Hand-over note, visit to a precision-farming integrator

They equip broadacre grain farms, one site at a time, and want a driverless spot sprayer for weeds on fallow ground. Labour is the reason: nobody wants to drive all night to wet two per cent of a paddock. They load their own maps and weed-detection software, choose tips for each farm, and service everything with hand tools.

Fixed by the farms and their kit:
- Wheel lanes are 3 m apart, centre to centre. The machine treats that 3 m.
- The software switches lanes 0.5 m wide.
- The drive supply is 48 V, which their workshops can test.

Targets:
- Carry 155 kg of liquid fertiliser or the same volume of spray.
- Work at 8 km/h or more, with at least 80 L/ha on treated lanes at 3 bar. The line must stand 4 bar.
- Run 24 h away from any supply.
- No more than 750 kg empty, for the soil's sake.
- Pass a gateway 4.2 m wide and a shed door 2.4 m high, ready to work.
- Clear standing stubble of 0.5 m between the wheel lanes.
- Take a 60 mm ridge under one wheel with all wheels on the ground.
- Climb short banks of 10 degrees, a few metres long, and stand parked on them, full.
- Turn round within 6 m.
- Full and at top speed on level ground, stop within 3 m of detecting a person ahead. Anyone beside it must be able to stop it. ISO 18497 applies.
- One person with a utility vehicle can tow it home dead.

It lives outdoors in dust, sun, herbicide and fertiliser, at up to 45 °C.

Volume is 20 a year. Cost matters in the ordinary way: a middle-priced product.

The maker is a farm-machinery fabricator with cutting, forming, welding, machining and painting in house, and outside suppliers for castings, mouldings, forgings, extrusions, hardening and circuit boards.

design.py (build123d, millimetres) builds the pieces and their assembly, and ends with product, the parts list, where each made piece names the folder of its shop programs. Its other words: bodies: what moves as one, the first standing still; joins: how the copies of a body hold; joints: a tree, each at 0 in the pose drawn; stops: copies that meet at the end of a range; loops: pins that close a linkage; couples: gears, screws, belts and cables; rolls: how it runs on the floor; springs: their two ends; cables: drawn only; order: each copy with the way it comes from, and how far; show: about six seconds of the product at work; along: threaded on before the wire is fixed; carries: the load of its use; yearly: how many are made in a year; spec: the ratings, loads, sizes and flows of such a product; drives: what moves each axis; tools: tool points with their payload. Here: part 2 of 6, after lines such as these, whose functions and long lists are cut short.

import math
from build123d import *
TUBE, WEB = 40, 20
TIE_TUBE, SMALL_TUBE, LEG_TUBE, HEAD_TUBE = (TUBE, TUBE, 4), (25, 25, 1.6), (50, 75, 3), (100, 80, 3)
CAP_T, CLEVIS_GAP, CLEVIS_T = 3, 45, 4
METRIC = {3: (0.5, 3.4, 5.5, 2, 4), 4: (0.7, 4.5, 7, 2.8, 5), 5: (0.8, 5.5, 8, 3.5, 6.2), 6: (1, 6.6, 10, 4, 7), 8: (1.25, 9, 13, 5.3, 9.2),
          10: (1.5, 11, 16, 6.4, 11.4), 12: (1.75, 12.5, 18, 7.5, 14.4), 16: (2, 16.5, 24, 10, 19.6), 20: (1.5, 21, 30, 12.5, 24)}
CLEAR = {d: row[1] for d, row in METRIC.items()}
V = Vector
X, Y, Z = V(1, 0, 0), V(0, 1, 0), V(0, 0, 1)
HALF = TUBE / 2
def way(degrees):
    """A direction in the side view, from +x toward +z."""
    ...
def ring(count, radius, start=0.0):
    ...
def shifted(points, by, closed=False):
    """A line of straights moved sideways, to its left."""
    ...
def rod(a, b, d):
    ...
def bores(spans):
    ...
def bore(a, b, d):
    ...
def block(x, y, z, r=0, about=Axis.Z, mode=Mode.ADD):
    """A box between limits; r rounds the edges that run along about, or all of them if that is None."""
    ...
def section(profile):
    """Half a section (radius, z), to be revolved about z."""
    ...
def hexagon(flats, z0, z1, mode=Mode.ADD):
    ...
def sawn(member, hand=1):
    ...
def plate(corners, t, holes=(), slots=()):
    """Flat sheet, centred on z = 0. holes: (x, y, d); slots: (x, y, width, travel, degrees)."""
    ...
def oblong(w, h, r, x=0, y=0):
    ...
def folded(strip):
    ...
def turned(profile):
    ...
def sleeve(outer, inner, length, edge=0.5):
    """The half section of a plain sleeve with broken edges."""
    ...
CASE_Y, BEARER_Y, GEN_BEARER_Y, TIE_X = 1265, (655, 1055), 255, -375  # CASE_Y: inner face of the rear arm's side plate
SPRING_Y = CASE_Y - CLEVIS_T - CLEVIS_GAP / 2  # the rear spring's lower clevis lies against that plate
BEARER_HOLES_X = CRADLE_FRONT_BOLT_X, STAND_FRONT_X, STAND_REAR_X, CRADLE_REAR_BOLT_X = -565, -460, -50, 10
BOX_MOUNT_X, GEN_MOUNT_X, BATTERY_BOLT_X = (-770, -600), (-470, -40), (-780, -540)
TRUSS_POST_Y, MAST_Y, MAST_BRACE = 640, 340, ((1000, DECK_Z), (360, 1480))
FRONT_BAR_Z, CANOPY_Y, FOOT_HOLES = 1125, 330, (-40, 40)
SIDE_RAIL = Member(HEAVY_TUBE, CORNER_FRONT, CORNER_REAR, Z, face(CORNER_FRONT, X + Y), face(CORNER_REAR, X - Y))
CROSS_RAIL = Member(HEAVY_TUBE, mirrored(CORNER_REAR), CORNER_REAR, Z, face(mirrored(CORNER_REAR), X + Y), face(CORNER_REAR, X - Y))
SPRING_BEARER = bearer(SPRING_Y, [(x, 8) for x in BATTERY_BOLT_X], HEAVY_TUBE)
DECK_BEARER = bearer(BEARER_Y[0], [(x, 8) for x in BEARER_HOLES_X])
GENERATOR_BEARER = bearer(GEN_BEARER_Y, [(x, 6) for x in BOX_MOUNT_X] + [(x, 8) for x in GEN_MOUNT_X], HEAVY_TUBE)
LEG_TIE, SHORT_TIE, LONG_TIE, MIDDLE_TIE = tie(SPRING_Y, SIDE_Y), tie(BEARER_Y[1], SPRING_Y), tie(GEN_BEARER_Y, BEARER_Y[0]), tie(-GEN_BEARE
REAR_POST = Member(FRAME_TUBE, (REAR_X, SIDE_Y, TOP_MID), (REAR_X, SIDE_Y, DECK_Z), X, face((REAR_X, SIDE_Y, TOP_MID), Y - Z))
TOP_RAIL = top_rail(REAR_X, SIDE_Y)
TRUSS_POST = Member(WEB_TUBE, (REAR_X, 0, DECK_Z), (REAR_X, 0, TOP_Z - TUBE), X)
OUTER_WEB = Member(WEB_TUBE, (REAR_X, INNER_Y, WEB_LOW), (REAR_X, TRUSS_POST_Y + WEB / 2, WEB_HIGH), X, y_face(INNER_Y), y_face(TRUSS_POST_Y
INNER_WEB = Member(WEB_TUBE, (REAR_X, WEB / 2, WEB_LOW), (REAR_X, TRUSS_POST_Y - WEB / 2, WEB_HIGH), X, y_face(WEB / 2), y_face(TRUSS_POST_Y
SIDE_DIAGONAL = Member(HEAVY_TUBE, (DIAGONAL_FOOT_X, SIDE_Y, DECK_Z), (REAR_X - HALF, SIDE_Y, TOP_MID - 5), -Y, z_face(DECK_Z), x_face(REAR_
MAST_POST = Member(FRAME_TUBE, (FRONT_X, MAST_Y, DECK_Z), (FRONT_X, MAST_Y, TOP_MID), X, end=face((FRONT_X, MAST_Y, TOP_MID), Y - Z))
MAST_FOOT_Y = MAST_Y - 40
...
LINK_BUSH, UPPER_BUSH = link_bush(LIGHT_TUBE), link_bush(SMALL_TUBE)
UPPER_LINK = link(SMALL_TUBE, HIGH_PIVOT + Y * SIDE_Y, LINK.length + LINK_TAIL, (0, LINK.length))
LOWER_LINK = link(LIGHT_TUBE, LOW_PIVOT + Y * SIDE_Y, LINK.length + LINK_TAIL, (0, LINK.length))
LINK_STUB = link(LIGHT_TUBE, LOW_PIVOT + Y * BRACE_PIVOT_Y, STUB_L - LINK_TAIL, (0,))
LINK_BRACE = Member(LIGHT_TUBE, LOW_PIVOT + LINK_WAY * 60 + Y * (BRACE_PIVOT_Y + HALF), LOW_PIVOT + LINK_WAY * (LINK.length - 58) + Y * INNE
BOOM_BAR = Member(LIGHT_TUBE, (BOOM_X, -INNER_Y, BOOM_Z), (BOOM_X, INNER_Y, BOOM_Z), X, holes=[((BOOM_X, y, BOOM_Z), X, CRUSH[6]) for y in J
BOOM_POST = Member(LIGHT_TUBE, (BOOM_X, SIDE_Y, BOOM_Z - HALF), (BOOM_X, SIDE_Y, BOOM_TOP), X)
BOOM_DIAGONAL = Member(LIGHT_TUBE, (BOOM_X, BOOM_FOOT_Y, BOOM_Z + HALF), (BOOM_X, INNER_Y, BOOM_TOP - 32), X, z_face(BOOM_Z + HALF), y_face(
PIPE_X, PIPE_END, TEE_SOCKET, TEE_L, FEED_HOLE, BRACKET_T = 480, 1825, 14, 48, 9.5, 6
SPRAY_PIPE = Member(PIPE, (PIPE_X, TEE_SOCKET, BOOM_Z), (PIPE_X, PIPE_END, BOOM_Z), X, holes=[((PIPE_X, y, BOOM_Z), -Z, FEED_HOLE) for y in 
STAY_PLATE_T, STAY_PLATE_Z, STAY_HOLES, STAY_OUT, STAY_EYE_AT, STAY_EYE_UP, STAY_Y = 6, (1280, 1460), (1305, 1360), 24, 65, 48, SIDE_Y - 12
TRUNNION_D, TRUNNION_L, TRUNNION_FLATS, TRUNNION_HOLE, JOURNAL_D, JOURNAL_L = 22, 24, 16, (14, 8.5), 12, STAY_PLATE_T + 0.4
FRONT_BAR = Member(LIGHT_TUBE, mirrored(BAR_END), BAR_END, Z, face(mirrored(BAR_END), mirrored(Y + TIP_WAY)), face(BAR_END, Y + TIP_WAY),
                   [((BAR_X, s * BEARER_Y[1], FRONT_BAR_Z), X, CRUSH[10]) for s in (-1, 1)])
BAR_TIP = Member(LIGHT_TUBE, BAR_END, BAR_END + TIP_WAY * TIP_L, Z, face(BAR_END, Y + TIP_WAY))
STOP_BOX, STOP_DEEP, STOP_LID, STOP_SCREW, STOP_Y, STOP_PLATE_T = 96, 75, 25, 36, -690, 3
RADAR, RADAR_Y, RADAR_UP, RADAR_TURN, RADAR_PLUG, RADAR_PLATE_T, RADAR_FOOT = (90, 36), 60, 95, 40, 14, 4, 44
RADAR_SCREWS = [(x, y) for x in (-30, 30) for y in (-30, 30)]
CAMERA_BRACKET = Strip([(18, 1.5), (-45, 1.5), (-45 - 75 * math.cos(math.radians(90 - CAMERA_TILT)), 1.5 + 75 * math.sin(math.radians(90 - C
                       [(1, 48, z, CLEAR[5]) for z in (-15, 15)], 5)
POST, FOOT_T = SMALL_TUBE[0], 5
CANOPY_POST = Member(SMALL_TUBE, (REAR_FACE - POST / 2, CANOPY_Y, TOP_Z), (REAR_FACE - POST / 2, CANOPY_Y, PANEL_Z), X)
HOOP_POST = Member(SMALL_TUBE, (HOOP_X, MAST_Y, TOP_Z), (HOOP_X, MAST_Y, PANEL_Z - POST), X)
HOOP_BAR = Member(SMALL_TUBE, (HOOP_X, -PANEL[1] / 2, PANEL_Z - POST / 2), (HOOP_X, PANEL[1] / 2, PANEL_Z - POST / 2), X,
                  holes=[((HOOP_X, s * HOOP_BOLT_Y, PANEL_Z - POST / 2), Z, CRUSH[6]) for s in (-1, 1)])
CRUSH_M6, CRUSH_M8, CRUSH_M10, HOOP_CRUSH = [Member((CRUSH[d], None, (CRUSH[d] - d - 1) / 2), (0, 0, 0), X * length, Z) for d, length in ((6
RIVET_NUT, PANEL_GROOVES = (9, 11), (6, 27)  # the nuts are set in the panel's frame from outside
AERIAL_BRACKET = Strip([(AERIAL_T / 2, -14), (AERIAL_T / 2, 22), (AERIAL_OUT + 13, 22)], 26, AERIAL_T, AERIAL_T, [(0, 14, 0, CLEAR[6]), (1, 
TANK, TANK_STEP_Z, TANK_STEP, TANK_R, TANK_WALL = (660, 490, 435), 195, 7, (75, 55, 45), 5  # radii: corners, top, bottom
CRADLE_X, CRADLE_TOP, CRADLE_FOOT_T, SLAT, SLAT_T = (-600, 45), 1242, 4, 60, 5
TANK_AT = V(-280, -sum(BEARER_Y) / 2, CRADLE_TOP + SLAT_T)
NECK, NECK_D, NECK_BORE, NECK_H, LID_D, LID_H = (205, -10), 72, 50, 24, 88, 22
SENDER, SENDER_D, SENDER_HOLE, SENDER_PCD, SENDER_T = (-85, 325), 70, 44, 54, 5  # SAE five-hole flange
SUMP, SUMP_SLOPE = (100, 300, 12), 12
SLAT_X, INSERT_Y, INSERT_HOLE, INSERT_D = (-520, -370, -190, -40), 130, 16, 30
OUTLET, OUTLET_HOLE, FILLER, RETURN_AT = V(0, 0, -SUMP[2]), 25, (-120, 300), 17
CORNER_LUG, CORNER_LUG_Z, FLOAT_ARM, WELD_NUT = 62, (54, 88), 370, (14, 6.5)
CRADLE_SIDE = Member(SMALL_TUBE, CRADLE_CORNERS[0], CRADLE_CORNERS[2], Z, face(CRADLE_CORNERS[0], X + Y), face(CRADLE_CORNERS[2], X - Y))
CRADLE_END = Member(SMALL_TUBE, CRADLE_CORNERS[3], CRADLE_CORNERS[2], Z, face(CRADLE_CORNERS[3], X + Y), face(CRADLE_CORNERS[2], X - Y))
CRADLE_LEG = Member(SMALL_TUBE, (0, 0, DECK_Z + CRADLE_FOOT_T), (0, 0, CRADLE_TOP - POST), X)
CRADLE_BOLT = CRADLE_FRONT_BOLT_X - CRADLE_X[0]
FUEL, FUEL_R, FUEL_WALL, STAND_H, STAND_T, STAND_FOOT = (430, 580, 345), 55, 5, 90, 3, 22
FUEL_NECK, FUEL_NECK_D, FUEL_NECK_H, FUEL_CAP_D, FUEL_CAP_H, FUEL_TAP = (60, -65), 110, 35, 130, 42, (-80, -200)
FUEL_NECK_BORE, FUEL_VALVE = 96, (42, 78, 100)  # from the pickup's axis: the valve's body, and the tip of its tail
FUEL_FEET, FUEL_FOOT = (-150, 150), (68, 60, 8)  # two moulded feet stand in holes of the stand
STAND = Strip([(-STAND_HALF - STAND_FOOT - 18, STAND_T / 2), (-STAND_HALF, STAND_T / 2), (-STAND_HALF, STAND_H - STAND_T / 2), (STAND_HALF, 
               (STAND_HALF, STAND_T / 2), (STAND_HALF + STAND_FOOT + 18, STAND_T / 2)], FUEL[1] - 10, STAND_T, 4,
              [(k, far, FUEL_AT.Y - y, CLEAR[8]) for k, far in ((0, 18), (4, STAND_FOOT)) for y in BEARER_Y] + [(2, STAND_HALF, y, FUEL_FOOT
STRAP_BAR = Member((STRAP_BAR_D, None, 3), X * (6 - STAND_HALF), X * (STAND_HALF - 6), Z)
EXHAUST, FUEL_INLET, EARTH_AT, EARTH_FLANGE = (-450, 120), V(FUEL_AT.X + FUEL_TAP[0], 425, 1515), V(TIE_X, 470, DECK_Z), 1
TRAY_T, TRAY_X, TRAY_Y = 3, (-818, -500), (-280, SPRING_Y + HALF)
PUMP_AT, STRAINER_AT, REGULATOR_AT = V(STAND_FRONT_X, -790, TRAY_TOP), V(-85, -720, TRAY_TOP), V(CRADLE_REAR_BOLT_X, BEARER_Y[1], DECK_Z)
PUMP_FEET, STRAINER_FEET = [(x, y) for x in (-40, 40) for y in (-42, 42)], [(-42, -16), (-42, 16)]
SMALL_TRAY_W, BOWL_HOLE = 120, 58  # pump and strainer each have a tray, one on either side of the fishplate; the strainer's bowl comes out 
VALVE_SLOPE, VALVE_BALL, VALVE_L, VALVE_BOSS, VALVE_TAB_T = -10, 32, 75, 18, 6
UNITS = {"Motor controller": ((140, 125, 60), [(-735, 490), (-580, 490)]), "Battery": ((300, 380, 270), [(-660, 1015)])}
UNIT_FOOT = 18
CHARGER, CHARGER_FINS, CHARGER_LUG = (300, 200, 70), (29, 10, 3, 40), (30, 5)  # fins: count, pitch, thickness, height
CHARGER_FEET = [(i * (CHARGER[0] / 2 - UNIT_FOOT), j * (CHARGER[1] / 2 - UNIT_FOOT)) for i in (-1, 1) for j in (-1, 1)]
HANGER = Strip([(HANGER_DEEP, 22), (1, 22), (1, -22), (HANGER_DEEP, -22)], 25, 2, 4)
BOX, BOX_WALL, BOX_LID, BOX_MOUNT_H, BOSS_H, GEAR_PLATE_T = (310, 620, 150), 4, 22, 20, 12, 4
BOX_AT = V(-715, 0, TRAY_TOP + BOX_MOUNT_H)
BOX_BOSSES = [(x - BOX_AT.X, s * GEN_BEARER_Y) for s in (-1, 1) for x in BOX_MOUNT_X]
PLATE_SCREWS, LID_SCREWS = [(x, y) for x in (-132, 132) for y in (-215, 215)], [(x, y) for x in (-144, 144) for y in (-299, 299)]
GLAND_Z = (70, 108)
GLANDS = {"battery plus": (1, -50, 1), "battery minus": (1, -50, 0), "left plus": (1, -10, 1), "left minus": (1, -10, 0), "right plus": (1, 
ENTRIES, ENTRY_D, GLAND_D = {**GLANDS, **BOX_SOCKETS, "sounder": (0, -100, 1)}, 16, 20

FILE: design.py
MODULES = {"Minus bar": ((120, 16, 58), (-5, 255)), "Main fuse": ((36, 80, 32), (-100, 185)), "Contactor": ((60, 60, 45), (-35, 190)), "Branch fuses": ((56, 70, 32), (40, 185)),
           "Converter": ((70, 100, 38), (92, 80)), "Pump converter": ((55, 100, 38), (-105, 60)),
           "Solar regulator": ((60, 80, 30), (-10, 85)), "Autopilot": ((45, 80, 22), (115, -35)), "Satellite receiver": ((55, 70, 20), (-40, -15)), "Radio": ((35, 60, 16), (35, -20)),
           "Computer": ((90, 85, 45), (-25, -125)), "Pump relay": ((32, 32, 40), (12, -215)), "Fuse block": ((40, 70, 30), (104, 196)),
           "Stop receiver": ((50, 80, 30), (-108, -75)), "Safety relay": ((110, 45, 40), (-65, -250))}
MODULE_EAR = 7
BOARD, BOARD_T, BOARD_AT, BOARD_EDGE, BOARD_LIFT = (80, 130), 1.6, (80, -165), 5, 10
BOARD_PLUGS = {"supply": (33, 47), "valves": (33, 17), "relay": (33, -13), "contactor": (33, -29), "safety": (20, -58), "pressure": (3, -58), "sender": (-14, -58), "usb": (-23, 38)}
BOARD_HOLES = [(i * (BOARD[0] / 2 - BOARD_EDGE), j * (BOARD[1] / 2 - BOARD_EDGE)) for i in (-1, 1) for j in (-1, 1)]


def unit_feet(name):
    (length, width, _), _ = UNITS[name]
    return [(i * (length / 2 - UNIT_FOOT), j * (width / 2 - UNIT_FOOT)) for i in (-1, 1) for j in (-1, 1)]


def module_ears(name):
    return [(0, s * (MODULES[name][0][1] / 2 + MODULE_EAR)) for s in (-1, 1)]


def gland_seat(name):
    """Where a gland or socket stands on the control box, in the box's own frame, and the way out."""
    wall, along, row = ENTRIES[name]
    return (V(along, wall * BOX[1] / 2, GLAND_Z[row]), Y * wall) if wall else (V(-BOX[0] / 2, along, GLAND_Z[row]), -X)


BOX_HOLES = [(seat, seat - out * BOX_WALL, GLAND_D if name in GLANDS else ENTRY_D) for name in ENTRIES for seat, out in [gland_seat(name)]]
UNIT_SCREWS = [(x + dx, y + dy) for name, (_, spots) in UNITS.items() for x, y in spots for dx, dy in unit_feet(name)]
MODULE_SCREWS = [(x + dx, y + dy) for name, (_, (x, y)) in MODULES.items() for dx, dy in module_ears(name)]
BOARD_SCREWS = [(BOARD_AT[0] + x, BOARD_AT[1] + y) for x, y in BOARD_HOLES]
PUMP_SCREWS = [(p.X + x, p.Y + y) for p, feet in ((PUMP_AT, PUMP_FEET), (STRAINER_AT, STRAINER_FEET)) for x, y in feet]
PUMP_TRAY_BOLTS = [(x, -y) for x in (STAND_FRONT_X, STAND_REAR_X) for y in BEARER_Y]
TRAY_BOLTS = [(CRADLE_FRONT_BOLT_X, BEARER_Y[0]), *[(x, SPRING_Y) for x in BATTERY_BOLT_X]]
INSERTS = [(x - TANK_AT.X, s * INSERT_Y) for x in (SLAT_X[0], SLAT_X[-1]) for s in (-1, 1)]


# ---------------------------------------------------------------- sawn tubes
def make_side_rail():
    return sawn(SIDE_RAIL)


def make_cross_rail():
    return sawn(CROSS_RAIL)


def make_spring_bearer():
    return sawn(SPRING_BEARER)


def make_deck_bearer():
    return sawn(DECK_BEARER)


def make_generator_bearer():
    return sawn(GENERATOR_BEARER)


def make_leg_tie():
    return sawn(LEG_TIE)


def make_short_tie():
    return sawn(SHORT_TIE)


def make_long_tie():
    return sawn(LONG_TIE)


def make_middle_tie():
    return sawn(MIDDLE_TIE)


def make_rear_post():
    return sawn(REAR_POST)


def make_top_rail():
    return sawn(TOP_RAIL)


def make_truss_post():
    return sawn(TRUSS_POST)


def make_outer_web():
    return sawn(OUTER_WEB)


def make_inner_web():
    return sawn(INNER_WEB)


def make_side_diagonal():
    return sawn(SIDE_DIAGONAL)


def make_mast_post():
    return sawn(MAST_POST)


def make_mast_rail():
    return sawn(MAST_RAIL)


def make_mast_diagonal():
    return sawn(MAST_DIAGONAL)


def make_outrigger():
    return sawn(OUTRIGGER)


def make_front_post():
    return sawn(FRONT_POST)


def make_front_stay():
    return sawn(FRONT_STAY)


def make_leg_strut():
    return sawn(LEG_STRUT)


def make_leg_brace():
    return sawn(LEG_BRACE)


def make_spine():
    return sawn(SPINE)


def make_arm_tie():
    return sawn(ARM_TIE)


def make_horn():
    return sawn(HORN)


def make_arm_upright():
    return sawn(ARM_UPRIGHT)


def make_castor_head():
    return sawn(CASTOR_HEAD)


def make_castor_shank():
    return sawn(CASTOR_SHANK)


def make_upper_link():
    return sawn(UPPER_LINK)


def make_lower_link():
    return sawn(LOWER_LINK)


def make_link_stub():
    return sawn(LINK_STUB)


def make_link_brace():
    return sawn(LINK_BRACE)


def make_boom_bar():
    return sawn(BOOM_BAR)


def make_boom_post():
    return sawn(BOOM_POST)


def make_boom_diagonal():
    return sawn(BOOM_DIAGONAL)


def make_spray_pipe():
    return sawn(SPRAY_PIPE)


def make_front_bar():
    return sawn(FRONT_BAR)


def make_bar_tip():
    return sawn(BAR_TIP)


def make_canopy_post():
    return sawn(CANOPY_POST)


def make_hoop_post():
    return sawn(HOOP_POST)


def make_hoop_bar():
    return sawn(HOOP_BAR)


def make_cradle_side():
    return sawn(CRADLE_SIDE)


def make_cradle_end():
    return sawn(CRADLE_END)


def make_cradle_leg():
    return sawn(CRADLE_LEG)


def make_strap_bar():
    return sawn(STRAP_BAR)


def make_crush_tube_m6():
    return sawn(CRUSH_M6)


def make_crush_tube_m8():
    return sawn(CRUSH_M8)


def make_crush_tube_m10():
    return sawn(CRUSH_M10)


def make_hoop_crush_tube():
    return sawn(HOOP_CRUSH)


def make_lower_tube_right():
    return sawn(LOWER_TUBE)


def make_lower_tube_left():
    return sawn(LOWER_TUBE, hand=-1)


def make_inner_tube_right():
    return sawn(INNER_TUBE)


def make_inner_tube_left():
    return sawn(INNER_TUBE, hand=-1)


def make_upper_tube_right():
    return sawn(UPPER_TUBE)


def make_upper_tube_left():
    return sawn(UPPER_TUBE, hand=-1)


# ---------------------------------------------------------------- folded sheet
def make_top_band():
    return folded(TOP_BAND)


def make_bottom_band():
    return folded(BOTTOM_BAND)


def make_pivot_clevis():
    return folded(PIVOT_CLEVIS)


def make_clevis():
    return folded(CLEVIS)


def make_cable_hanger():
    return folded(HANGER)


def make_camera_bracket():
    return folded(CAMERA_BRACKET)


def make_aerial_bracket():
    return folded(AERIAL_BRACKET)


def make_fuel_stand():
    return folded(STAND)


# ---------------------------------------------------------------- flat sheet
def on_case(point):
    return tuple(CASE_PLANE.to_local_coords(V(point.X, 0, point.Z)))[:2]


HOLD_DOWNS = [on_case(REAR_PIVOT + way(SPINE_SLOPE) * far) for far in HOLD_DOWN_AT]


def make_leg_pad():
    return plate(oblong(*PAD, 6), PAD_T)


def make_fishplate():
    half, land, end = PAD[0] / 2, PAD[1] / 2, FISHPLATE_END_Y - PAD_Y
    side = [(FISHPLATE_TIP / 2, end, 6), (HALF, end + FISHPLATE_NOSE, 100), (HALF, FISHPLATE_WAIST_Y - PAD_Y, 100), (half, -land, 20), (half, land, 6)]
    return plate(side + [(-x, y, r) for x, y, r in side[::-1]], PAD_T)


def make_tow_eye():
    return plate(TOW_EYE, TOW_EYE_T, [(0, 0, TOW_HOLE)])


def make_knee_plate():
    return plate(KNEE_PLATE, CAP_T)


def make_spring_gusset():
    return plate(SPRING_GUSSET, SPRING_GUSSET_T)


def make_leg_cheek():
    return plate(LEG_CHEEK, LEG_CHEEK_T, [(0, 0, SLEEVE_D + 0.2)])


def make_side_plate():
    """The slots let the gearmotor slide along the chain to tension it; the tab backs the spring's clevis."""
    rim = [(p.X, p.Y, 8) for p in shifted(CASE_OUTLINE, -CASE_LAND, closed=True)]
    u, edge, top = on_case(REAR_SHOCK_EYE)[0], CASE_R + CASE_LAND, CASE_R + 20
    rim[2:2] = [(u + 45, edge), (u + 22, top, 6), (u - 22, top, 6), (u - 45, edge)]
    slots = [(*on_case((GEARMOTOR * Pos(x - (TAKE_UP - SLACKEN) / 2, y, 0)).position), d, TAKE_UP + SLACKEN, CHAIN_SLOPE - CASE_SLOPE)
             for spots, d in (([(0, 0)], GEAR_PILOT + 0.5), (GEAR_HOLES, CLEAR[10])) for x, y in spots]
    return plate(rim, CASE_T, [(0, 0, HOUSING_SPIGOT + 0.2), (*on_case(REAR_PIVOT), CLEAR[16]), *[(x, y, CLEAR[6]) for x, y in HOLD_DOWNS]], slots)


def make_nut_bar():
    """Slides inside the case and takes two of the gearmotor's screws, so that these are worked from outside."""
    with BuildPart() as bar:
        with BuildSketch():
            SlotCenterToCenter(GEAR_BOLTS, NUT_BAR_W)
        extrude(amount=NUT_BAR_T / 2, both=True)
        with GridLocations(GEAR_BOLTS, 0, 2, 1):
            Hole(10 / 2)  # M10
    return bar.part


def make_jack_lug():
    """Carries the M8 screw that jacks the gearmotor along its slots."""
    width, high, t = JACK_LUG
    return plate([(-width / 2, -JACK_HIGH), (width / 2, -JACK_HIGH), (width / 2, high - JACK_HIGH, 6), (-width / 2, high - JACK_HIGH, 6)], t, [(0, 0, 8)])


def make_case_cover():
    return plate([(x, y, 2 * BAND_T) for x, y in CASE_OUTLINE], COVER_T, [(x, y, CLEAR[8]) for x, y in STANDOFFS])


def make_arm_cheek():
    return plate(ARM_CHEEK, ARM_CHEEK_T, [(0, 0, CLEAR[16])])


def make_housing_collar():
    return plate(COLLAR, COLLAR_T, [(0, 0, HOUSING_D + 0.2)])


def make_gusset():
    return plate(GUSSET, GUSSET_T)


def make_castor_gusset():
    return plate(CASTOR_GUSSET, CASTOR_GUSSET_T)


def cap(w, h):
    return plate(oblong(w - 1, h - 1, 4), CAP_T)


def make_leg_cap():
    return cap(*LEG_TUBE[:2])


def make_tube_cap():
    return cap(TUBE, TUBE)


def make_head_cap():
    return cap(*HEAD_TUBE[:2])


def make_shoulder_cap():
    return cap(HEAD_TUBE[0] / math.cos(math.radians(HEAD_MITRE)), HEAD_TUBE[1])


def make_nose_plate():
    return plate([(y, z - NOSE_Z[0], r) for y, z, r in NOSE], NOSE_T)


def make_swivel_ear():
    reach, half = NOSE_X - SWIVEL.X, SWIVEL_D / 2 + 7
    with BuildPart() as ear:
        with BuildSketch():
            Circle(half)
            Polygon((0, -half), (reach + 4, -28), (reach + 4, 28), (0, half), align=None)
            with Locations((reach, 0)):
                Rectangle(20, 2 * half, align=(Align.MIN, Align.CENTER), mode=Mode.SUBTRACT)
            Circle(SWIVEL_D / 2 + 0.1, mode=Mode.SUBTRACT)
        extrude(amount=EAR_T / 2, both=True)
    return ear.part


def make_friction_washer():
    with BuildPart() as washer:
        with BuildSketch():
            Circle(SWIVEL_D / 2 - 0.5)
            Circle(SPINDLE_D / 2 + 0.3, mode=Mode.SUBTRACT)
        extrude(amount=FRICTION_T / 2, both=True)
    return washer.part


def make_pinion_plate():
    with BuildPart() as disc:
        with BuildSketch():
            Circle(END_PLATE_D / 2)
            Circle(CLEAR[10] / 2, mode=Mode.SUBTRACT)
        extrude(amount=END_PLATE_T / 2, both=True)
    return disc.part


def make_stay_plate():
    """The stay works in the lower hole. The upper one raises the boom 38 degrees for the road, where the nuts lock it."""
    low, high = [z - STAY_HOLES[0] for z in STAY_PLATE_Z]
    return plate([(-STAY_OUT, low), (18, low, 12), (18, high, 12), (-STAY_OUT, high)], STAY_PLATE_T, [(0, z - STAY_HOLES[0], JOURNAL_D + 0.3) for z in STAY_HOLES])


def make_stay_lug():
    foot = HALF - STAY_EYE_UP
    return plate([(-28, foot), (28, foot), (14, 17, 12), (-14, 17, 12)], STAY_PLATE_T, [(0, 0, JOURNAL_D + 0.3)])


def make_pipe_bracket():
    return plate(oblong(PIPE_X - BOOM_X + 30, 36, 5, (BOOM_X - PIPE_X) / 2), BRACKET_T, [(0, 0, CLEAR[6])])


def make_stop_plate():
    return plate(oblong(70, STOP_BOX - 4, 5), STOP_PLATE_T, [(0, s * STOP_SCREW, CLEAR[5]) for s in (-1, 1)])


def make_radar_plate():
    half = RADAR[0] / 2
    return plate([(-RADAR_FOOT / 2, -RADAR_UP), (RADAR_FOOT / 2, -RADAR_UP), (half, -half, 6), (half, half, 6), (-half, half, 6), (-half, -half, 6)], RADAR_PLATE_T, [(x, y, CLEAR[5]) for x, y in RADAR_SCREWS])


def make_charger_lug():
    width, t = CHARGER_LUG
    return plate(oblong(width, CHARGER[1], 5), t, [(0, y, CLEAR[6]) for x, y in CHARGER_FEET if x > 0])


def make_valve_tab():
    return plate([(-35, -10), (16, -16, 10), (16, 16, 10), (-35, 26)], VALVE_TAB_T, [(0, 0, CLEAR[8])])


def make_post_foot():
    return plate([(-60, -18, 4), (60, -18, 4), (60, 18, 4), (16, 18), (16, 48, 4), (-16, 48, 4), (-16, 18), (-60, 18, 4)], FOOT_T, [(y, 0, CLEAR[6]) for y in FOOT_HOLES])

def make_hoop_foot():
    return plate([(-140, -18, 4), (16, -18, 4), (16, 48, 4), (-16, 48, 4), (-16, 18), (-140, 18, 4)], FOOT_T, [(MAST_FOOT_Y - MAST_Y - dy, 0, CLEAR[6]) for dy in (0, 80)])


def make_post_head():
    return plate(oblong(56, 50, 4, 0, -9), FOOT_T, [(0, 0, CLEAR[6])])


def make_cradle_foot():
    return plate(oblong(CRADLE_BOLT + 33, 36, 4, CRADLE_BOLT / 2 - 1.5), CRADLE_FOOT_T, [(CRADLE_BOLT, 0, CLEAR[8])])


def make_cradle_slat():
    return plate(oblong(SLAT, BEARER_Y[1] - BEARER_Y[0] + 14, 4), SLAT_T, [(0, s * INSERT_Y, INSERT_D + 2) for s in (-1, 1)])


def between(xs, ys, r):
    return oblong(xs[1] - xs[0], ys[1] - ys[0], r, sum(xs) / 2, sum(ys) / 2)


def small_tray(middle, bolt_x, feet, more=()):
    """Lies across the two left deck bearers, with its origin under the middle of what it carries."""
    rim = between((-SMALL_TRAY_W / 2, SMALL_TRAY_W / 2), (-BEARER_Y[1] - HALF - middle.Y, HALF - BEARER_Y[0] - middle.Y), 10)
    return plate(rim, TRAY_T, [*[(bolt_x - middle.X, -y - middle.Y, CLEAR[8]) for y in BEARER_Y], *[(x, y, CLEAR[5]) for x, y in feet], *more])


def make_pump_tray():
    return small_tray(PUMP_AT, STAND_FRONT_X, PUMP_FEET)


def make_strainer_tray():
    return small_tray(STRAINER_AT, STAND_REAR_X, STRAINER_FEET, [(0, 0, BOWL_HOLE)])


def make_electrics_tray():
    holes = [(x, y, CLEAR[8]) for x, y in TRAY_BOLTS] + [(x, y, CLEAR[6]) for x, y in UNIT_SCREWS]
    return plate([(x - BOX_AT.X, y, r) for x, y, r in between(TRAY_X, TRAY_Y, 10)], TRAY_T, [(x - BOX_AT.X, y, d) for x, y, d in holes] + [(x, y, CLEAR[6]) for x, y in BOX_BOSSES])


def make_gear_plate():
    holes = [(x, y, CLEAR[5]) for x, y in PLATE_SCREWS] + [(x, y, 4) for x, y in MODULE_SCREWS] + [(x, y, 3) for x, y in BOARD_SCREWS]  # M4 and M3 tapped
    return plate(oblong(BOX[0] - 24, BOX[1] - 44, 8), GEAR_PLATE_T, holes)


def make_driver_board():
    with BuildPart() as board:
        with BuildSketch():
            Rectangle(*BOARD)
            with Locations(*BOARD_HOLES):
                Circle(1.6, mode=Mode.SUBTRACT)
        extrude(amount=BOARD_T)
    return board.part


# ---------------------------------------------------------------- turned and milled pieces
def seats(outer, bore_d, core, depth, length):
    """The half section of a housing with a seat at each end."""
    R, r, c = outer / 2, bore_d / 2, core / 2
    return [(r + 1, 0), (R - 1, 0), (R, 1), (R, length - 1), (R - 1, length), (r + 1, length), (r, length - 1), (r, length - depth), (c, length - depth), (c, depth), (r, depth), (r, 1)]


def spindle(shank, thread, bearing):
    """Shank to weld in, seat for two cones with a radius at its shoulder, thread M20 x 1.5 with its relief."""
    R, r, seat, tip = SPINDLE_D / 2, (bearing[0] - CONE_PLAY) / 2, shank + CONE_SPAN - 2, shank + CONE_SPAN + thread
    return [(0, 0), (R - 1, 0), (R, 1), (R, shank - 1), (R - 0.5, shank), (r, shank, bearing[5]), (r, seat - 1), (r - 1, seat), (8.8, seat), (8.8, seat + 3), (10, seat + 3), (10, tip - 1.5), (8.5, tip), (0, tip)]


SWIVEL_SPINDLE, STUB_AXLE = spindle(SWIVEL_SHANK, SWIVEL_THREAD, SWIVEL_BEARING), spindle(STUB_SHANK, STUB_THREAD, CASTOR_BEARING)
HOUSING_CORE, SWIVEL_CORE, CASTOR_CUP, SWIVEL_CUP = 60, 48, CASTOR_SEAT + CASTOR_BEARING[2], CASTOR_SEAT + SWIVEL_BEARING[2]
CONE_SPACER, LINK_SPACER = sleeve(46, 40.3, SPACER_L, 0.3), sleeve(LINK_BUSH_BORE - 0.2, 12.2, LINK_SPACER_L, 0.3)
AXLE_BORE, SWIVEL_BORE = AXLE_BEARING[1] - CUP_FIT, SWIVEL_BEARING[1] - CUP_FIT
AXLE_HOUSING = [(AXLE_BORE / 2 + 1, 0), (HOUSING_SPIGOT / 2 - 1, 0), (HOUSING_SPIGOT / 2, 1), (HOUSING_SPIGOT / 2, CASE_T), (HOUSING_D / 2, CASE_T),
                *seats(HOUSING_D, AXLE_BORE, HOUSING_CORE, AXLE_SEAT_DEPTH, HOUSING_L)[3:]]
SWIVEL_TOP_SEAT = SWIVEL_L - CASTOR_SEAT - CONE_SPAN + SWIVEL_BEARING[2]
SWIVEL_HOUSING = [(r, SWIVEL_L - SWIVEL_TOP_SEAT if z == SWIVEL_L - SWIVEL_CUP else z) for r, z in seats(SWIVEL_D, SWIVEL_BORE, SWIVEL_CORE, SWIVEL_CUP, SWIVEL_L)]
SWIVEL_STEP, RING_SEAT = SWIVEL_L + FRICTION_T + RING_GAP - CASTOR_SEAT - CONE_SPAN, RING_GAP - 0.6
SWIVEL_WASHER = [(10.5, 0), (SPINDLE_D / 2, 0), (SPINDLE_D / 2, SWIVEL_STEP - RING_SEAT), (RING_BORE / 2, SWIVEL_STEP - RING_SEAT), (RING_BORE / 2, SWIVEL_STEP),
                 (SWIVEL_D / 2, SWIVEL_STEP), (SWIVEL_D / 2, SWIVEL_STEP + SWIVEL_WASHER_T - 1),
                 (SWIVEL_D / 2 - 1, SWIVEL_STEP + SWIVEL_WASHER_T), (10.5, SWIVEL_STEP + SWIVEL_WASHER_T)]
PIVOT_SLEEVE = sleeve(SLEEVE_D, BUSH_D, SLEEVE_L, 1)
SLEEVE_NIPPLE, BLOCK_NIPPLE = Plane((-SLEEVE_D / 2, 0, SLEEVE_NIPPLE_Z), Z, -X), Plane((0, -BLOCK / 2, 0), X, -Y)
AXLE_TIP, AXLE_SEAT = FLANGE_AT + FLANGE_T + 4, (AXLE_BEARING[0] - CONE_PLAY) / 2
AXLE_SHAFT = [(0, AXLE_END), (AXLE_THREAD / 2 - 1.5, AXLE_END), (AXLE_THREAD / 2, AXLE_END + 1.5), (AXLE_THREAD / 2, AXLE_THREAD_END - 3), (AXLE_THREAD / 2 - 1.2, AXLE_THREAD_END - 3),
              (AXLE_THREAD / 2 - 1.2, AXLE_THREAD_END), (HUB_SEAT / 2 - 1.02, AXLE_THREAD_END), (HUB_SEAT / 2 - 0.02, AXLE_THREAD_END + 1), (HUB_SEAT / 2 - 0.02, CONE_IN),
              (AXLE_SEAT, CONE_IN + 2), (AXLE_SEAT, AXLE_SHOULDER, AXLE_BEARING[5]), (AXLE_SEAL[0] / 2 - 1, AXLE_SHOULDER), (AXLE_SEAL[0] / 2, AXLE_SHOULDER + 1),
              (AXLE_SEAL[0] / 2, FLANGE_AT), (FLANGE_SEAT / 2 - 0.05, FLANGE_AT), (FLANGE_SEAT / 2 - 0.05, AXLE_TIP - 1), (FLANGE_SEAT / 2 - 1.05, AXLE_TIP), (0, AXLE_TIP)]
WHEEL_FLANGE = [(FLANGE_SEAT / 2 + 1, 0), (FLANGE_D / 2 - 1, 0), (FLANGE_D / 2, 1), (FLANGE_D / 2, FLANGE_T - 1), (FLANGE_D / 2 - 1, FLANGE_T), (WHEEL_SPIGOT / 2 - 0.1, FLANGE_T),
                (WHEEL_SPIGOT / 2 - 0.1, FLANGE_T + SPIGOT_H - 1), (WHEEL_SPIGOT / 2 - 1.1, FLANGE_T + SPIGOT_H), (FLANGE_SEAT / 2 + 1, FLANGE_T + SPIGOT_H),
                (FLANGE_SEAT / 2, FLANGE_T + SPIGOT_H - 1), (FLANGE_SEAT / 2, 1)]
HUB_FACE = CHAIN_AT + TOOTH_W / 2
SPROCKET_HUB = [(HUB_SEAT / 2 + 1, HUB_END), (HUB_SPIGOT / 2 - 1.05, HUB_END), (HUB_SPIGOT / 2 - 0.05, HUB_END + 1), (HUB_SPIGOT / 2 - 0.05, HUB_FACE), (HUB_FLANGE_D / 2 - 1, HUB_FACE),
                (HUB_FLANGE_D / 2, HUB_FACE + 1), (HUB_FLANGE_D / 2, HUB_FACE + HUB_FLANGE_T - 1), (HUB_FLANGE_D / 2 - 1, HUB_FACE + HUB_FLANGE_T), (AXLE_SEAL[0] / 2, HUB_FACE + HUB_FLANGE_T),
                (AXLE_SEAL[0] / 2, CONE_IN - 1), (AXLE_SEAL[0] / 2 - 1, CONE_IN), (HUB_SEAT / 2 + 1, CONE_IN), (HUB_SEAT / 2, CONE_IN - 1), (HUB_SEAT / 2, HUB_END + 1)]
HUB_KEYWAY = HUB_SEAT / 2 + AXLE_KEY[1] - AXLE_KEY[3] + 0.3
TRUNNION_TIP = -JOURNAL_L - 17
TRUNNION = [(0, TRUNNION_TIP), (3.8, TRUNNION_TIP), (5, TRUNNION_TIP + 1.2), (5, -JOURNAL_L - 3), (3.9, -JOURNAL_L - 3), (3.9, -JOURNAL_L), (JOURNAL_D / 2, -JOURNAL_L), (JOURNAL_D / 2, 0),
            (TRUNNION_D / 2, 0), (TRUNNION_D / 2, TRUNNION_L - 1), (TRUNNION_D / 2 - 1, TRUNNION_L), (0, TRUNNION_L)]
STANDOFF = [(0, 0), (STANDOFF_D / 2, 0), (STANDOFF_D / 2, BAND_W - 1), (STANDOFF_D / 2 - 1, BAND_W), (4, BAND_W), (4, BAND_W - STANDOFF_THREAD), (3.4, BAND_W - STANDOFF_THREAD),
            (3.4, BAND_W - STANDOFF_THREAD - 5), (0, BAND_W - STANDOFF_THREAD - 7)]


def make_axle_housing():
    return turned(AXLE_HOUSING)


def make_pivot_sleeve():
    with BuildPart() as piece:
        revolve(section(PIVOT_SLEEVE), Axis.Z)
        with Locations(SLEEVE_NIPPLE):
            Hole(NIPPLE_D / 2, SLEEVE_D / 2)  # M6
    return piece.part


def make_swivel_housing():
    return turned(SWIVEL_HOUSING)


def make_swivel_washer():
    return turned(SWIVEL_WASHER)


def make_swivel_spindle():
    return turned(SWIVEL_SPINDLE)


def make_stub_axle():
    return turned(STUB_AXLE)


def make_cone_spacer():
    return turned(CONE_SPACER)


def make_link_spacer():
    return turned(LINK_SPACER)


def make_standoff():
    return turned(STANDOFF)


def make_rear_pivot_tube():
    return turned(sleeve(PIVOT_TUBE_D, PIVOT_TUBE_BORE, REAR_PIVOT_L - FORK_PLAY))


def make_front_pivot_tube():
    return turned(sleeve(PIVOT_TUBE_D, PIVOT_TUBE_BORE, FRONT_PIVOT_L - FORK_PLAY))


def make_link_bush():
    return turned(LINK_BUSH)


def make_upper_bush():
    return turned(UPPER_BUSH)


KEYWAYS = [Plane(out * (HUB_SEAT / 2 - AXLE_KEY[3]) + Z * AXLE_KEY[4], Z, out) for out in (X, -X)]


def make_axle():
    with BuildPart() as axle:
        revolve(section(AXLE_SHAFT), Axis.Z)
        for keyway in KEYWAYS:
            with BuildSketch(keyway):
                SlotOverall(AXLE_KEY[2], AXLE_KEY[0])
            extrude(amount=AXLE_KEY[1], mode=Mode.SUBTRACT)
        for out in (X, Y):  # with two holes, the tight nut finds a slot within 30 degrees
            bore(Z * SPLIT_PIN[0] - out * AXLE_THREAD, Z * SPLIT_PIN[0] + out * AXLE_THREAD, SPLIT_PIN[1])
    return axle.part


def make_wheel_flange():
    with BuildPart() as flange:
        revolve(section(WHEEL_FLANGE), Axis.Z)
        with PolarLocations(WHEEL_PCD / 2, WHEEL_STUDS):
            Hole(STUD_HOLE / 2)
    return flange.part


def make_sprocket_hub():
    with BuildPart() as hub:
        revolve(section(SPROCKET_HUB), Axis.Z)
        block((-HUB_KEYWAY, HUB_KEYWAY), (-AXLE_KEY[0] / 2, AXLE_KEY[0] / 2), (HUB_END, CONE_IN), mode=Mode.SUBTRACT)
        with PolarLocations(HUB_PCD / 2, HUB_BOLTS):
            Hole(10 / 2)  # M10
    return hub.part


def make_stay_trunnion():
    """Swivels in its plate behind an M10 nut; the stay rod passes across it."""
    with BuildPart() as trunnion:
        revolve(section(TRUNNION), Axis.Z)
        with Locations((0, 0, 3)), GridLocations(TRUNNION_FLATS + TRUNNION_D, 0, 2, 1):
            Box(TRUNNION_D, TRUNNION_D, TRUNNION_L, align=(Align.CENTER, Align.CENTER, Align.MIN), mode=Mode.SUBTRACT)
        bore((-TRUNNION_D, 0, TRUNNION_HOLE[0]), (TRUNNION_D, 0, TRUNNION_HOLE[0]), TRUNNION_HOLE[1])
    return trunnion.part


def make_pivot_block():
    with BuildPart() as piece:
        Box(BLOCK, BLOCK, BLOCK_L)
        Hole(BUSH_D / 2)
        chamfer(piece.edges().filter_by(GeomType.CIRCLE), 0.5)
        with Locations(BLOCK_NIPPLE):
            Hole(NIPPLE_D / 2, BLOCK / 2)  # M6
    return piece.part


# ---------------------------------------------------------------- rotationally moulded tanks
def white_tank_body(inset=0.0):
    """The tank's skin, or with inset the room inside: a lower tub and a wider top with two notches."""
    (length, width, height), (corner, top, bottom), lower = TANK, TANK_R, inset + TANK_STEP
    with BuildPart() as body:
        with BuildSketch(Plane.XY.offset(inset)):
            RectangleRounded(length - 2 * lower, width - 2 * lower, corner - lower)
        extrude(amount=TANK_STEP_Z - TANK_STEP - inset * 0.6)
        with BuildSketch(Plane.XY.offset(TANK_STEP_Z - TANK_STEP + inset * 0.4)):
            RectangleRounded(length - 2 * lower, width - 2 * lower, corner - lower)
        with BuildSketch(Plane.XY.offset(TANK_STEP_Z + inset * 0.4)):
            RectangleRounded(length - 2 * inset, width - 2 * inset, corner - inset)
        loft(ruled=True)
        extrude(body.faces().sort_by(Axis.Z)[-1], amount=height - TANK_STEP_Z - inset * 1.4)
        for z, radius in ((TANK_STEP_Z, 12 - inset), (TANK_STEP_Z - TANK_STEP, 6 + inset)):
            fillet(body.edges().filter_by_position(Axis.Z, z + inset * 0.4 - 0.01, z + inset * 0.4 + 0.01), radius)
        fillet(body.edges().group_by(Axis.Z)[-1], top - inset)
        fillet(body.edges().group_by(Axis.Z)[0], bottom - inset)
        for s in (-1, 1):
            notch, along = V(s * (length / 2 - 8), 0, height - 8), V(s, 0, -1)  # seats a strap
            bore(notch - along * 80, notch + along * 80, 2 * (26 + inset))
        for z, less in ((inset, inset / 2), (inset - SUMP[2], inset / 2 + SUMP_SLOPE)):  # drains the floor and stiffens it
            with BuildSketch(Plane.XY.offset(z)):
                RectangleRounded(SUMP[0] - 2 * less, SUMP[1] - 2 * less, 35 - less)
        loft(ruled=True)
        fillet([e for e in body.edges().filter_by_position(Axis.Z, inset - 0.01, inset + 0.01) if abs(e.center().X) < SUMP[0] and abs(e.center().Y) < SUMP[1] / 2 + 1], 6 + inset)
        fillet(body.edges().group_by(Axis.Z)[0], 12 - inset)
        half, back, (low, high) = CORNER_LUG / 2 - inset, 2 * TANK_STEP + CORNER_LUG + 10, CORNER_LUG_Z
        for x, y, _ in oblong(length - back, width - back, 0):  # a square lug stands out of each round corner
            block((x - half, x + half), (y - half, y + half), (low + inset, high - inset), 10 - inset, None)
            fillet([e for e in body.edges(Select.NEW) if low - 1 < e.center().Z < high + 1], 5 + inset)
    return body.part


def fuel_tank_body(inset=0.0):
    length, width, height = FUEL
    with BuildPart() as body:
        block((inset - length / 2, length / 2 - inset), (inset - width / 2, width / 2 - inset), (inset, height - inset), FUEL_R - inset)
        fillet(body.edges().group_by(Axis.Z)[0] + body.edges().group_by(Axis.Z)[-1], 25 - inset)
        bores([((x, y, -1), (x, y, height + 1), FUEL_FLUTE_D + 2 * inset) for x, y in FUEL_FLUTES])
        with Locations(*[(0, y, inset) for y in FUEL_FEET]):
            Cone(FUEL_FOOT[1] / 2 - inset * 0.6, FUEL_FOOT[0] / 2 - inset * 0.6, FUEL_FOOT[2], align=(Align.CENTER, Align.CENTER, Align.MAX))
        fillet(body.edges().group_by(Axis.Z)[0], 7 - inset)
    return body.part


FUEL_FLUTE_D, FUEL_FLUTE_DEPTH = 240, 12
FUEL_FLUTES = [(s * (FUEL[0] / 2 + FUEL_FLUTE_D / 2 - FUEL_FLUTE_DEPTH), y) for s in (-1, 1) for y in (-110, 110)]
SENDER_AT = Plane((TANK[0] / 2, *SENDER), Z, X)
TANK_HOLES = [(V(*NECK, TANK[2]), -Z, NECK_BORE), (V(-TANK[0] / 2, *FILLER), X, OUTLET_HOLE), (OUTLET, Z, OUTLET_HOLE), *[(V(x, y, 0), Z, INSERT_HOLE) for x, y in INSERTS],
              (SENDER_AT.origin, -X, SENDER_HOLE)]
FUEL_HOLES = [(V(*FUEL_NECK, FUEL[2]), -Z, FUEL_NECK_BORE), (V(*FUEL_TAP, FUEL[2]), -Z, INSERT_HOLE)]


def tank(body, wall, holes):
    skin, room = body(), body(wall)
    with BuildPart() as shell:
        add(skin)
        add(room, mode=Mode.SUBTRACT)
        bores([(point - inward, point + inward * (wall + 2), d) for point, inward, d in holes])
    return shell.part


def make_spray_tank():
    return tank(white_tank_body, TANK_WALL, TANK_HOLES)


def make_fuel_tank():
    return tank(fuel_tank_body, FUEL_WALL, FUEL_HOLES)


# ---------------------------------------------------------------- standard parts
def make_bolt(d, length):
    flats, high = METRIC[d][2:4]
    with BuildPart() as bolt:
        hexagon(flats, 0, high)
        rod((0, 0, -length), (0, 0, 0), d)
    return bolt.part


def make_cap_screw(d, length):
    head = {3: 5.5, 4: 7, 5: 8.5, 10: 16}[d]
    with BuildPart() as screw:
        rod((0, 0, 0), (0, 0, d), head)
        rod((0, 0, -length), (0, 0, 0), d)
        hexagon(round(0.8 * d * 2) / 2, d / 2, d, Mode.SUBTRACT)
    return screw.part


def make_lock_nut(d):
    flats, high = METRIC[d][2], METRIC[d][4]
    with BuildPart() as nut:
        hexagon(flats, 0, 0.75 * high)
        rod((0, 0, 0), (0, 0, high), 0.92 * flats)
        Hole(d / 2)
    return nut.part


def make_nut(d, high):
    with BuildPart() as nut:
        hexagon(METRIC[d][2], 0, high)
        Hole(d / 2)
    return nut.part


def seat_radius(depth):
    """Of a 60 degree wheel nut seat, at its mouth."""
    return STUD_HOLE / 2 + depth * math.tan(math.radians(30))


def make_wheel_nut():
    cone = (WHEEL_NUT_AF - STUD_HOLE) / 2 / math.tan(math.radians(30)) - 0.2
    with BuildPart() as nut:
        revolve(section([(0, 0), (STUD_HOLE / 2, 0), (seat_radius(cone), cone), (0, cone)]), Axis.Z)
        hexagon(WHEEL_NUT_AF, cone, WHEEL_NUT_H)
        Hole(12 / 2)
    return nut.part


def make_wheel_stud():
    knurl = STUD_HOLE / 2 + 0.03
    return turned([(0, -STUD_L), (5, -STUD_L), (6, 1 - STUD_L), (6, 2 - FLANGE_T), (knurl, 4 - FLANGE_T), (knurl, 0), (10, 0), (10, 4), (0, 5)])


def make_weld_nut():
    with BuildPart() as nut:
        hexagon(WELD_NUT[0], 0, WELD_NUT[1])
        Hole(8 / 2)
    return nut.part


def make_rivet_nut():
    d, length = RIVET_NUT
    return turned([(3, -length), (d / 2 - 0.5, -length), (d / 2, 0.5 - length), (d / 2, 0), (3, 0)])


def make_earth_stud():
    return turned([(0, 0), (3.75, 0), (3.75, EARTH_FLANGE), (3, EARTH_FLANGE), (3, 16), (0, 16)])


def make_o_ring(inner, d):
    with BuildPart() as cord:
        Torus((inner + d) / 2, d / 2)
    return cord.part


def make_grease_nipple():
    """DIN 71412 A; its ball and spring are left out."""
    r = NIPPLE_D / 2
    with BuildPart() as nipple:
        revolve(section([(0, -NIPPLE_DEEP), (r - 0.6, -NIPPLE_DEEP), (r, 0.6 - NIPPLE_DEEP), (r, 3), (2.45, 4.4), (2.45, 5.8), (3.25, 6.8), (3.25, 7.9), (1.6, 10.5), (0, 10.5)]), Axis.Z)
        hexagon(7, 0, 3)
        Hole(1)
    return nipple.part


def make_washer(inner, outer, t):
    return turned([(inner / 2, 0), (outer / 2, 0), (outer / 2, t), (inner / 2, t)])


def make_castle_nut():
    with BuildPart() as nut:
        hexagon(36, 0, 12)
        rod((0, 0, 0), (0, 0, 19), 34)
        Hole(AXLE_THREAD / 2)
        with Locations(*[Location((0, 0, 18), (0, 0, a)) for a in (0, 60, 120)]):
            Box(40, 5.5, 12, mode=Mode.SUBTRACT)
    return nut.part


def make_split_pin():
    with BuildPart() as pin:
        rod((0, 0, -20), (0, 0, 20), 3.6)
        with Locations(Location((0, 0, 22.5), (90, 0, 0))):
            Torus(2.6, 1)
    return pin.part


def make_key(key):
    with BuildPart() as piece:
        with BuildSketch():
            SlotOverall(key[2], key[0])
        extrude(amount=key[1])
    return piece.part


def make_pivot_bush():  # its grease grooves are left out
    R = (BUSH_D + BUSH_FIT) / 2
    return turned([(BUSH_BORE / 2, BUSH_FLANGE_T - BUSH_L), (R, BUSH_FLANGE_T - BUSH_L), (R, 0), (BUSH_FLANGE / 2, 0), (BUSH_FLANGE / 2, BUSH_FLANGE_T), (BUSH_BORE / 2, BUSH_FLANGE_T)])


def make_seal(seal):
    r, R, w = seal[0] / 2, seal[1] / 2, seal[2]
    return turned([(R, 0), (R, w), (R - 1.5, w), (R - 1.5, 1.5), (r + 2.5, 1.5), (r + 2.5, w - 1), (r, w - 1), (r, w - 2.5), (r + 1, 0)])


def race(bearing, z):
    """The radius of the cup's raceway; the cup's back is on z = 0."""
    _, outer, _, cup, angle, _ = bearing
    return outer / 2 - 1.7 - (cup - z) * math.tan(math.radians(angle))


def make_cup(bearing):
    outer, cup = bearing[1], bearing[3]
    return turned([(race(bearing, 0), 0), (outer / 2 - 1, 0), (outer / 2, 1), (outer / 2, cup), (race(bearing, cup), cup)])


def make_cone(bearing):
    """The rollers in their cage are drawn as one ring"""
    inner, _, width, cup, _, corner = bearing
    r, low, high = inner / 2, race(bearing, 2.5) - 0.03, race(bearing, cup - 0.5) - 0.03
    rib = (r + high) / 2 + 0.5
    return turned([(r, 0), (r + 2.5, 0), (r + 2.5, 2.5), (low, 2.5), (high, cup - 0.5), (rib, cup + 0.5), (rib, width), (r + corner, width), (r, width - corner)])


def make_inspection_plug():
    r = INSPECTION[1] / 2
    return turned([(0, 2), (r + 3, 2), (r + 3, 0), (r, 0), (r, -BAND_T), (r + 0.8, -BAND_T), (r - 0.5, -BAND_T - 3), (r - 2.5, -BAND_T - 3), (r - 2.5, 0), (0, 0)])


def make_gland(d):
    r, nut, hole = d / 2, d / 2 + 2.5, d / 2 - 2.5
    return turned([(hole, -8), (r, -8), (r, 0), (nut, 0), (nut, 3.5), (r, 3.5), (r, 6), (nut, 6), (nut, 20), (hole + 2, 25), (hole, 25)])


def make_box_mount():
    """Rubber buffer 25 x 20, M6 stud above and tapped hole below."""
    return turned([(0, 8), (3, 8), (3, 0), (12.5, 0), (12.5, BOX_MOUNT_H), (3, BOX_MOUNT_H), (3, BOX_MOUNT_H + 10), (0, BOX_MOUNT_H + 10)])


def make_board_pillar():
    with BuildPart() as pillar:
        hexagon(5.5, 0, BOARD_LIFT)
        rod((0, 0, -6), (0, 0, 0), 3)
        bore((0, 0, BOARD_LIFT - 7), (0, 0, BOARD_LIFT), 3)
    return pillar.part


# ---------------------------------------------------------------- chain drive
def chain_pins():
    """The pins, from the top of the small sprocket at the origin, round the large one on +x."""
    (small, large), pins, lean = PITCH_R, [], math.degrees(CHAIN_LEAN)
    for k in range(LINKS):
        if k < CHAIN_RUN:
            pins.append(V(k * PITCH, small).rotate(Axis.Z, lean))
        elif k < CHAIN_RUN + CHAIN_WRAP:
            pins.append(V(CENTRES, 0) + V(0, large).rotate(Axis.Z, lean - (k - CHAIN_RUN) * 360 / TEETH[1]))
        elif k < 2 * CHAIN_RUN + CHAIN_WRAP:
            pins.append(V((2 * CHAIN_RUN + CHAIN_WRAP - k) * PITCH, -small).rotate(Axis.Z, -lean))
        else:
            pins.append(V(0, -small).rotate(Axis.Z, -lean - (k - 2 * CHAIN_RUN - CHAIN_WRAP) * 360 / TEETH[0]))
    return pins


def make_chain():
    pins = chain_pins()
    middles = [(a + b) / 2 for a, b in zip(pins, pins[1:] + pins[:1])]
    line = [p for pair in zip(pins, middles) for p in pair]
    outer, inner = [Wire.make_polygon([p + (q - p).normalized() * (CHAIN_H[k % 2] / 2) for k, (p, q) in enumerate(zip(line, shifted(line, by, True)))]) for by in (1, -1)]
    with BuildPart() as chain:
        for s in (-1, 1):
            extrude(Pos(0, 0, s * CHAIN_W[0] / 2) * Face(outer, [inner]), amount=(CHAIN_W[1] - CHAIN_W[0]) / 2, dir=Z * s)
        with Locations(*pins):
            Cylinder(ROLLER / 2, CHAIN_W[0])
    return chain.part


def toothed(k):
    """A sprocket's outline, with a gap on +x."""
    r, seat, edges = PITCH_R[k], ROLLER / 2 + 0.15, []
    gap = [V(r + 4, -8.2), V(r - seat / 2, -seat * 0.87), V(r - seat, 0), V(r - seat / 2, seat * 0.87), V(r + 4, 8.2)]
    for n in range(TEETH[k]):
        a, b, c, d, e = [p.rotate(Axis.Z, 360 * n / TEETH[k]) for p in gap]
        edges += [Edge.make_line(a, b), Edge.make_three_point_arc(b, c, d), Edge.make_line(d, e), Edge.make_line(e, gap[0].rotate(Axis.Z, 360 * (n + 1) / TEETH[k]))]
    return Face(Wire(edges))


def make_small_sprocket():
    with BuildPart() as sprocket:
        extrude(toothed(0), amount=TOOTH_W / 2, both=True)
        rod((0, 0, 0), (0, 0, PINION_L - TOOTH_W / 2), PINION_HUB)
        Hole(GEAR_SHAFT / 2)
        block((0, GEAR_SHAFT / 2 + 3.3), (-PINION_KEY[0] / 2, PINION_KEY[0] / 2), (-PINION_L, PINION_L), mode=Mode.SUBTRACT)
    return sprocket.part


def make_large_sprocket():
    with BuildPart() as sprocket:
        extrude(toothed(1), amount=TOOTH_W / 2, both=True)
        holes = [([(0, 0)], HUB_SPIGOT), (ring(HUB_BOLTS, HUB_PCD / 2), CLEAR[10]), (ring(HUB_BOLTS, 100, 30), 64)]
        bores([((x, y, -TOOTH_W), (x, y, TOOTH_W), d) for spots, d in holes for x, y in spots])
    return sprocket.part


# ---------------------------------------------------------------- gearmotor
SHAFT_SHOULDER = CHAIN_AT - TOOTH_W / 2 + PINION_L - CASE_T
SHAFT_TIP = SHAFT_SHOULDER - PINION_L + 1
STATOR_SPAN, STATOR_D, ROTOR_D, ROTOR_SHAFT = (GEAR_L + 30, MOTOR_END - 30), 116, 68, 17


def fins(z0, z1, skip=()):
    with Locations(*[Rot(0, 0, 360 * k / FINS) * Pos((MOTOR_D + FIN_D) / 4 - 1, 0, (z0 + z1) / 2) for k in range(FINS) if k not in skip]):
        Box((FIN_D - MOTOR_D) / 2 + 2, 4, z1 - z0)


def make_gearbox():
    with BuildPart() as case:
        with BuildSketch():
            RectangleRounded(GEAR_FLANGE, GEAR_FLANGE, (GEAR_FLANGE - GEAR_BOLTS) / 2)
        extrude(amount=GEAR_FLANGE_T)
        rod((0, 0, -4), (0, 0, 0), GEAR_PILOT)
        rod((0, 0, GEAR_FLANGE_T), (0, 0, GEAR_L), MOTOR_D - 14)
        rod((0, 0, 30), (0, 0, GEAR_L), MOTOR_D)
        fins(34, GEAR_L - 8)
        bores([((x, y, 0), (x, y, GEAR_FLANGE_T), CLEAR[10]) for x, y in GEAR_HOLES])
        revolve(section([(0, -4), (GEAR_SHOULDER / 2 + 0.1, -4), (GEAR_SHOULDER / 2 + 0.1, 40), (48, 40), (48, GEAR_L - 14), (ROTOR_SHAFT / 2 + 0.1, GEAR_L - 14), (ROTOR_SHAFT / 2 + 0.1, GEAR_L), (0, GEAR_L)]), Axis.Z, mode=Mode.SUBTRACT)
    return case.part


def make_gearbox_output():
    """Output shaft and planet carrier."""
    with BuildPart() as shaft:
        revolve(section([(5, SHAFT_TIP), (GEAR_SHAFT / 2, SHAFT_TIP), (GEAR_SHAFT / 2, SHAFT_SHOULDER), (GEAR_SHOULDER / 2, SHAFT_SHOULDER), (GEAR_SHOULDER / 2, 40.1), (45, 40.1), (45, GEAR_L - 14.1),
                         (ROTOR_SHAFT / 2 + 0.1, GEAR_L - 14.1), (ROTOR_SHAFT / 2 + 0.1, 60), (0, 60), (0, SHAFT_TIP + 24), (5, SHAFT_TIP + 24)]), Axis.Z)
        with BuildSketch(Plane((GEAR_SHAFT / 2 - PINION_KEY[3], 0, PINION_KEY[4] - CASE_T), Z, X)):
            SlotOverall(PINION_KEY[2], PINION_KEY[0])
        extrude(amount=PINION_KEY[1], mode=Mode.SUBTRACT)
    return shaft.part


def make_motor_housing():
    with BuildPart() as housing:
        rod((0, 0, GEAR_L), (0, 0, MOTOR_END), MOTOR_D)
        fins(GEAR_L + 25, MOTOR_END - 4, skip=(0, 1, FINS - 1))
        with Locations((TERMINAL_AT, 0, sum(TERMINAL_SPAN) / 2)):
            Box(TERMINAL_BOX, TERMINAL_BOX, TERMINAL_SPAN[1] - TERMINAL_SPAN[0])
        block((MOTOR_D / 2 - 10, TERMINAL_AT), (-22, 22), (TERMINAL_SPAN[0] + 10, TERMINAL_SPAN[1] - 10))
        chamfer([e for e in housing.edges().filter_by(Axis.Z) if abs(e.length - TERMINAL_SPAN[1] + TERMINAL_SPAN[0]) < 0.01], 7)
        with Locations((TERMINAL_AT, 0, TERMINAL_SPAN[1])):
            Box(TERMINAL_BOX - 22, TERMINAL_BOX - 22, 5)
            with GridLocations(TERMINAL_BOX - 34, TERMINAL_BOX - 34, 2, 2):
                Cylinder(3.5, 9)  # the lid's screws
        bore((0, 0, GEAR_L), (0, 0, MOTOR_END - 12), STATOR_D)
        bore((0, 0, GEAR_L), (0, 0, MOTOR_END), ROTOR_SHAFT + 0.2)
    return housing.part


def make_stator():
    with BuildPart() as stator:
        revolve(section([(ROTOR_D / 2 + 0.6, STATOR_SPAN[0]), (STATOR_D / 2, STATOR_SPAN[0]), (STATOR_D / 2, STATOR_SPAN[1]), (ROTOR_D / 2 + 0.6, STATOR_SPAN[1])]), Axis.Z)
        with Locations((0, 0, sum(STATOR_SPAN) / 2)), PolarLocations(45, 12):
            Box(13, 13, STATOR_SPAN[1] - STATOR_SPAN[0] + 28)  # coils
    return stator.part


def make_rotor():
    return turned([(0, 62), (ROTOR_SHAFT / 2, 62), (ROTOR_SHAFT / 2, GEAR_L + 0.1), (14, GEAR_L + 0.1), (14, STATOR_SPAN[0]), (ROTOR_D / 2, STATOR_SPAN[0]), (ROTOR_D / 2, STATOR_SPAN[1]),
                   (14, STATOR_SPAN[1]), (14, MOTOR_END - 12.1), (ROTOR_SHAFT / 2, MOTOR_END - 12.1), (ROTOR_SHAFT / 2, COVER_END - 12), (0, COVER_END - 12)])

def make_brake():
    return turned([(ROTOR_SHAFT / 2 + 0.1, MOTOR_END), (44, MOTOR_END), (44, MOTOR_END + 5), (38, MOTOR_END + 5), (38, MOTOR_END + 10), (44, MOTOR_END + 10), (44, MOTOR_END + BRAKE_L), (ROTOR_SHAFT / 2 + 0.1, MOTOR_END + BRAKE_L)])


def make_encoder():
    return turned([(11, MOTOR_END + BRAKE_L), (22, MOTOR_END + BRAKE_L), (22, COVER_END - 5), (0, COVER_END - 5), (0, COVER_END - 11), (11, COVER_END - 11)])


def make_motor_cover():
    R = END_COVER_D / 2
    with BuildPart() as cover:
        revolve(section([(R - 3, MOTOR_END), (R, MOTOR_END), (R, COVER_END, 6), (R - 18, COVER_END), (R - 20, COVER_END + 3), (0, COVER_END + 3), (0, COVER_END - 3), (R - 3, COVER_END - 3, 3)]), Axis.Z)
        with Locations((RELEASE_AT, 0, COVER_END)):
            Hole(RELEASE_D / 2 + 0.05)
    return cover.part
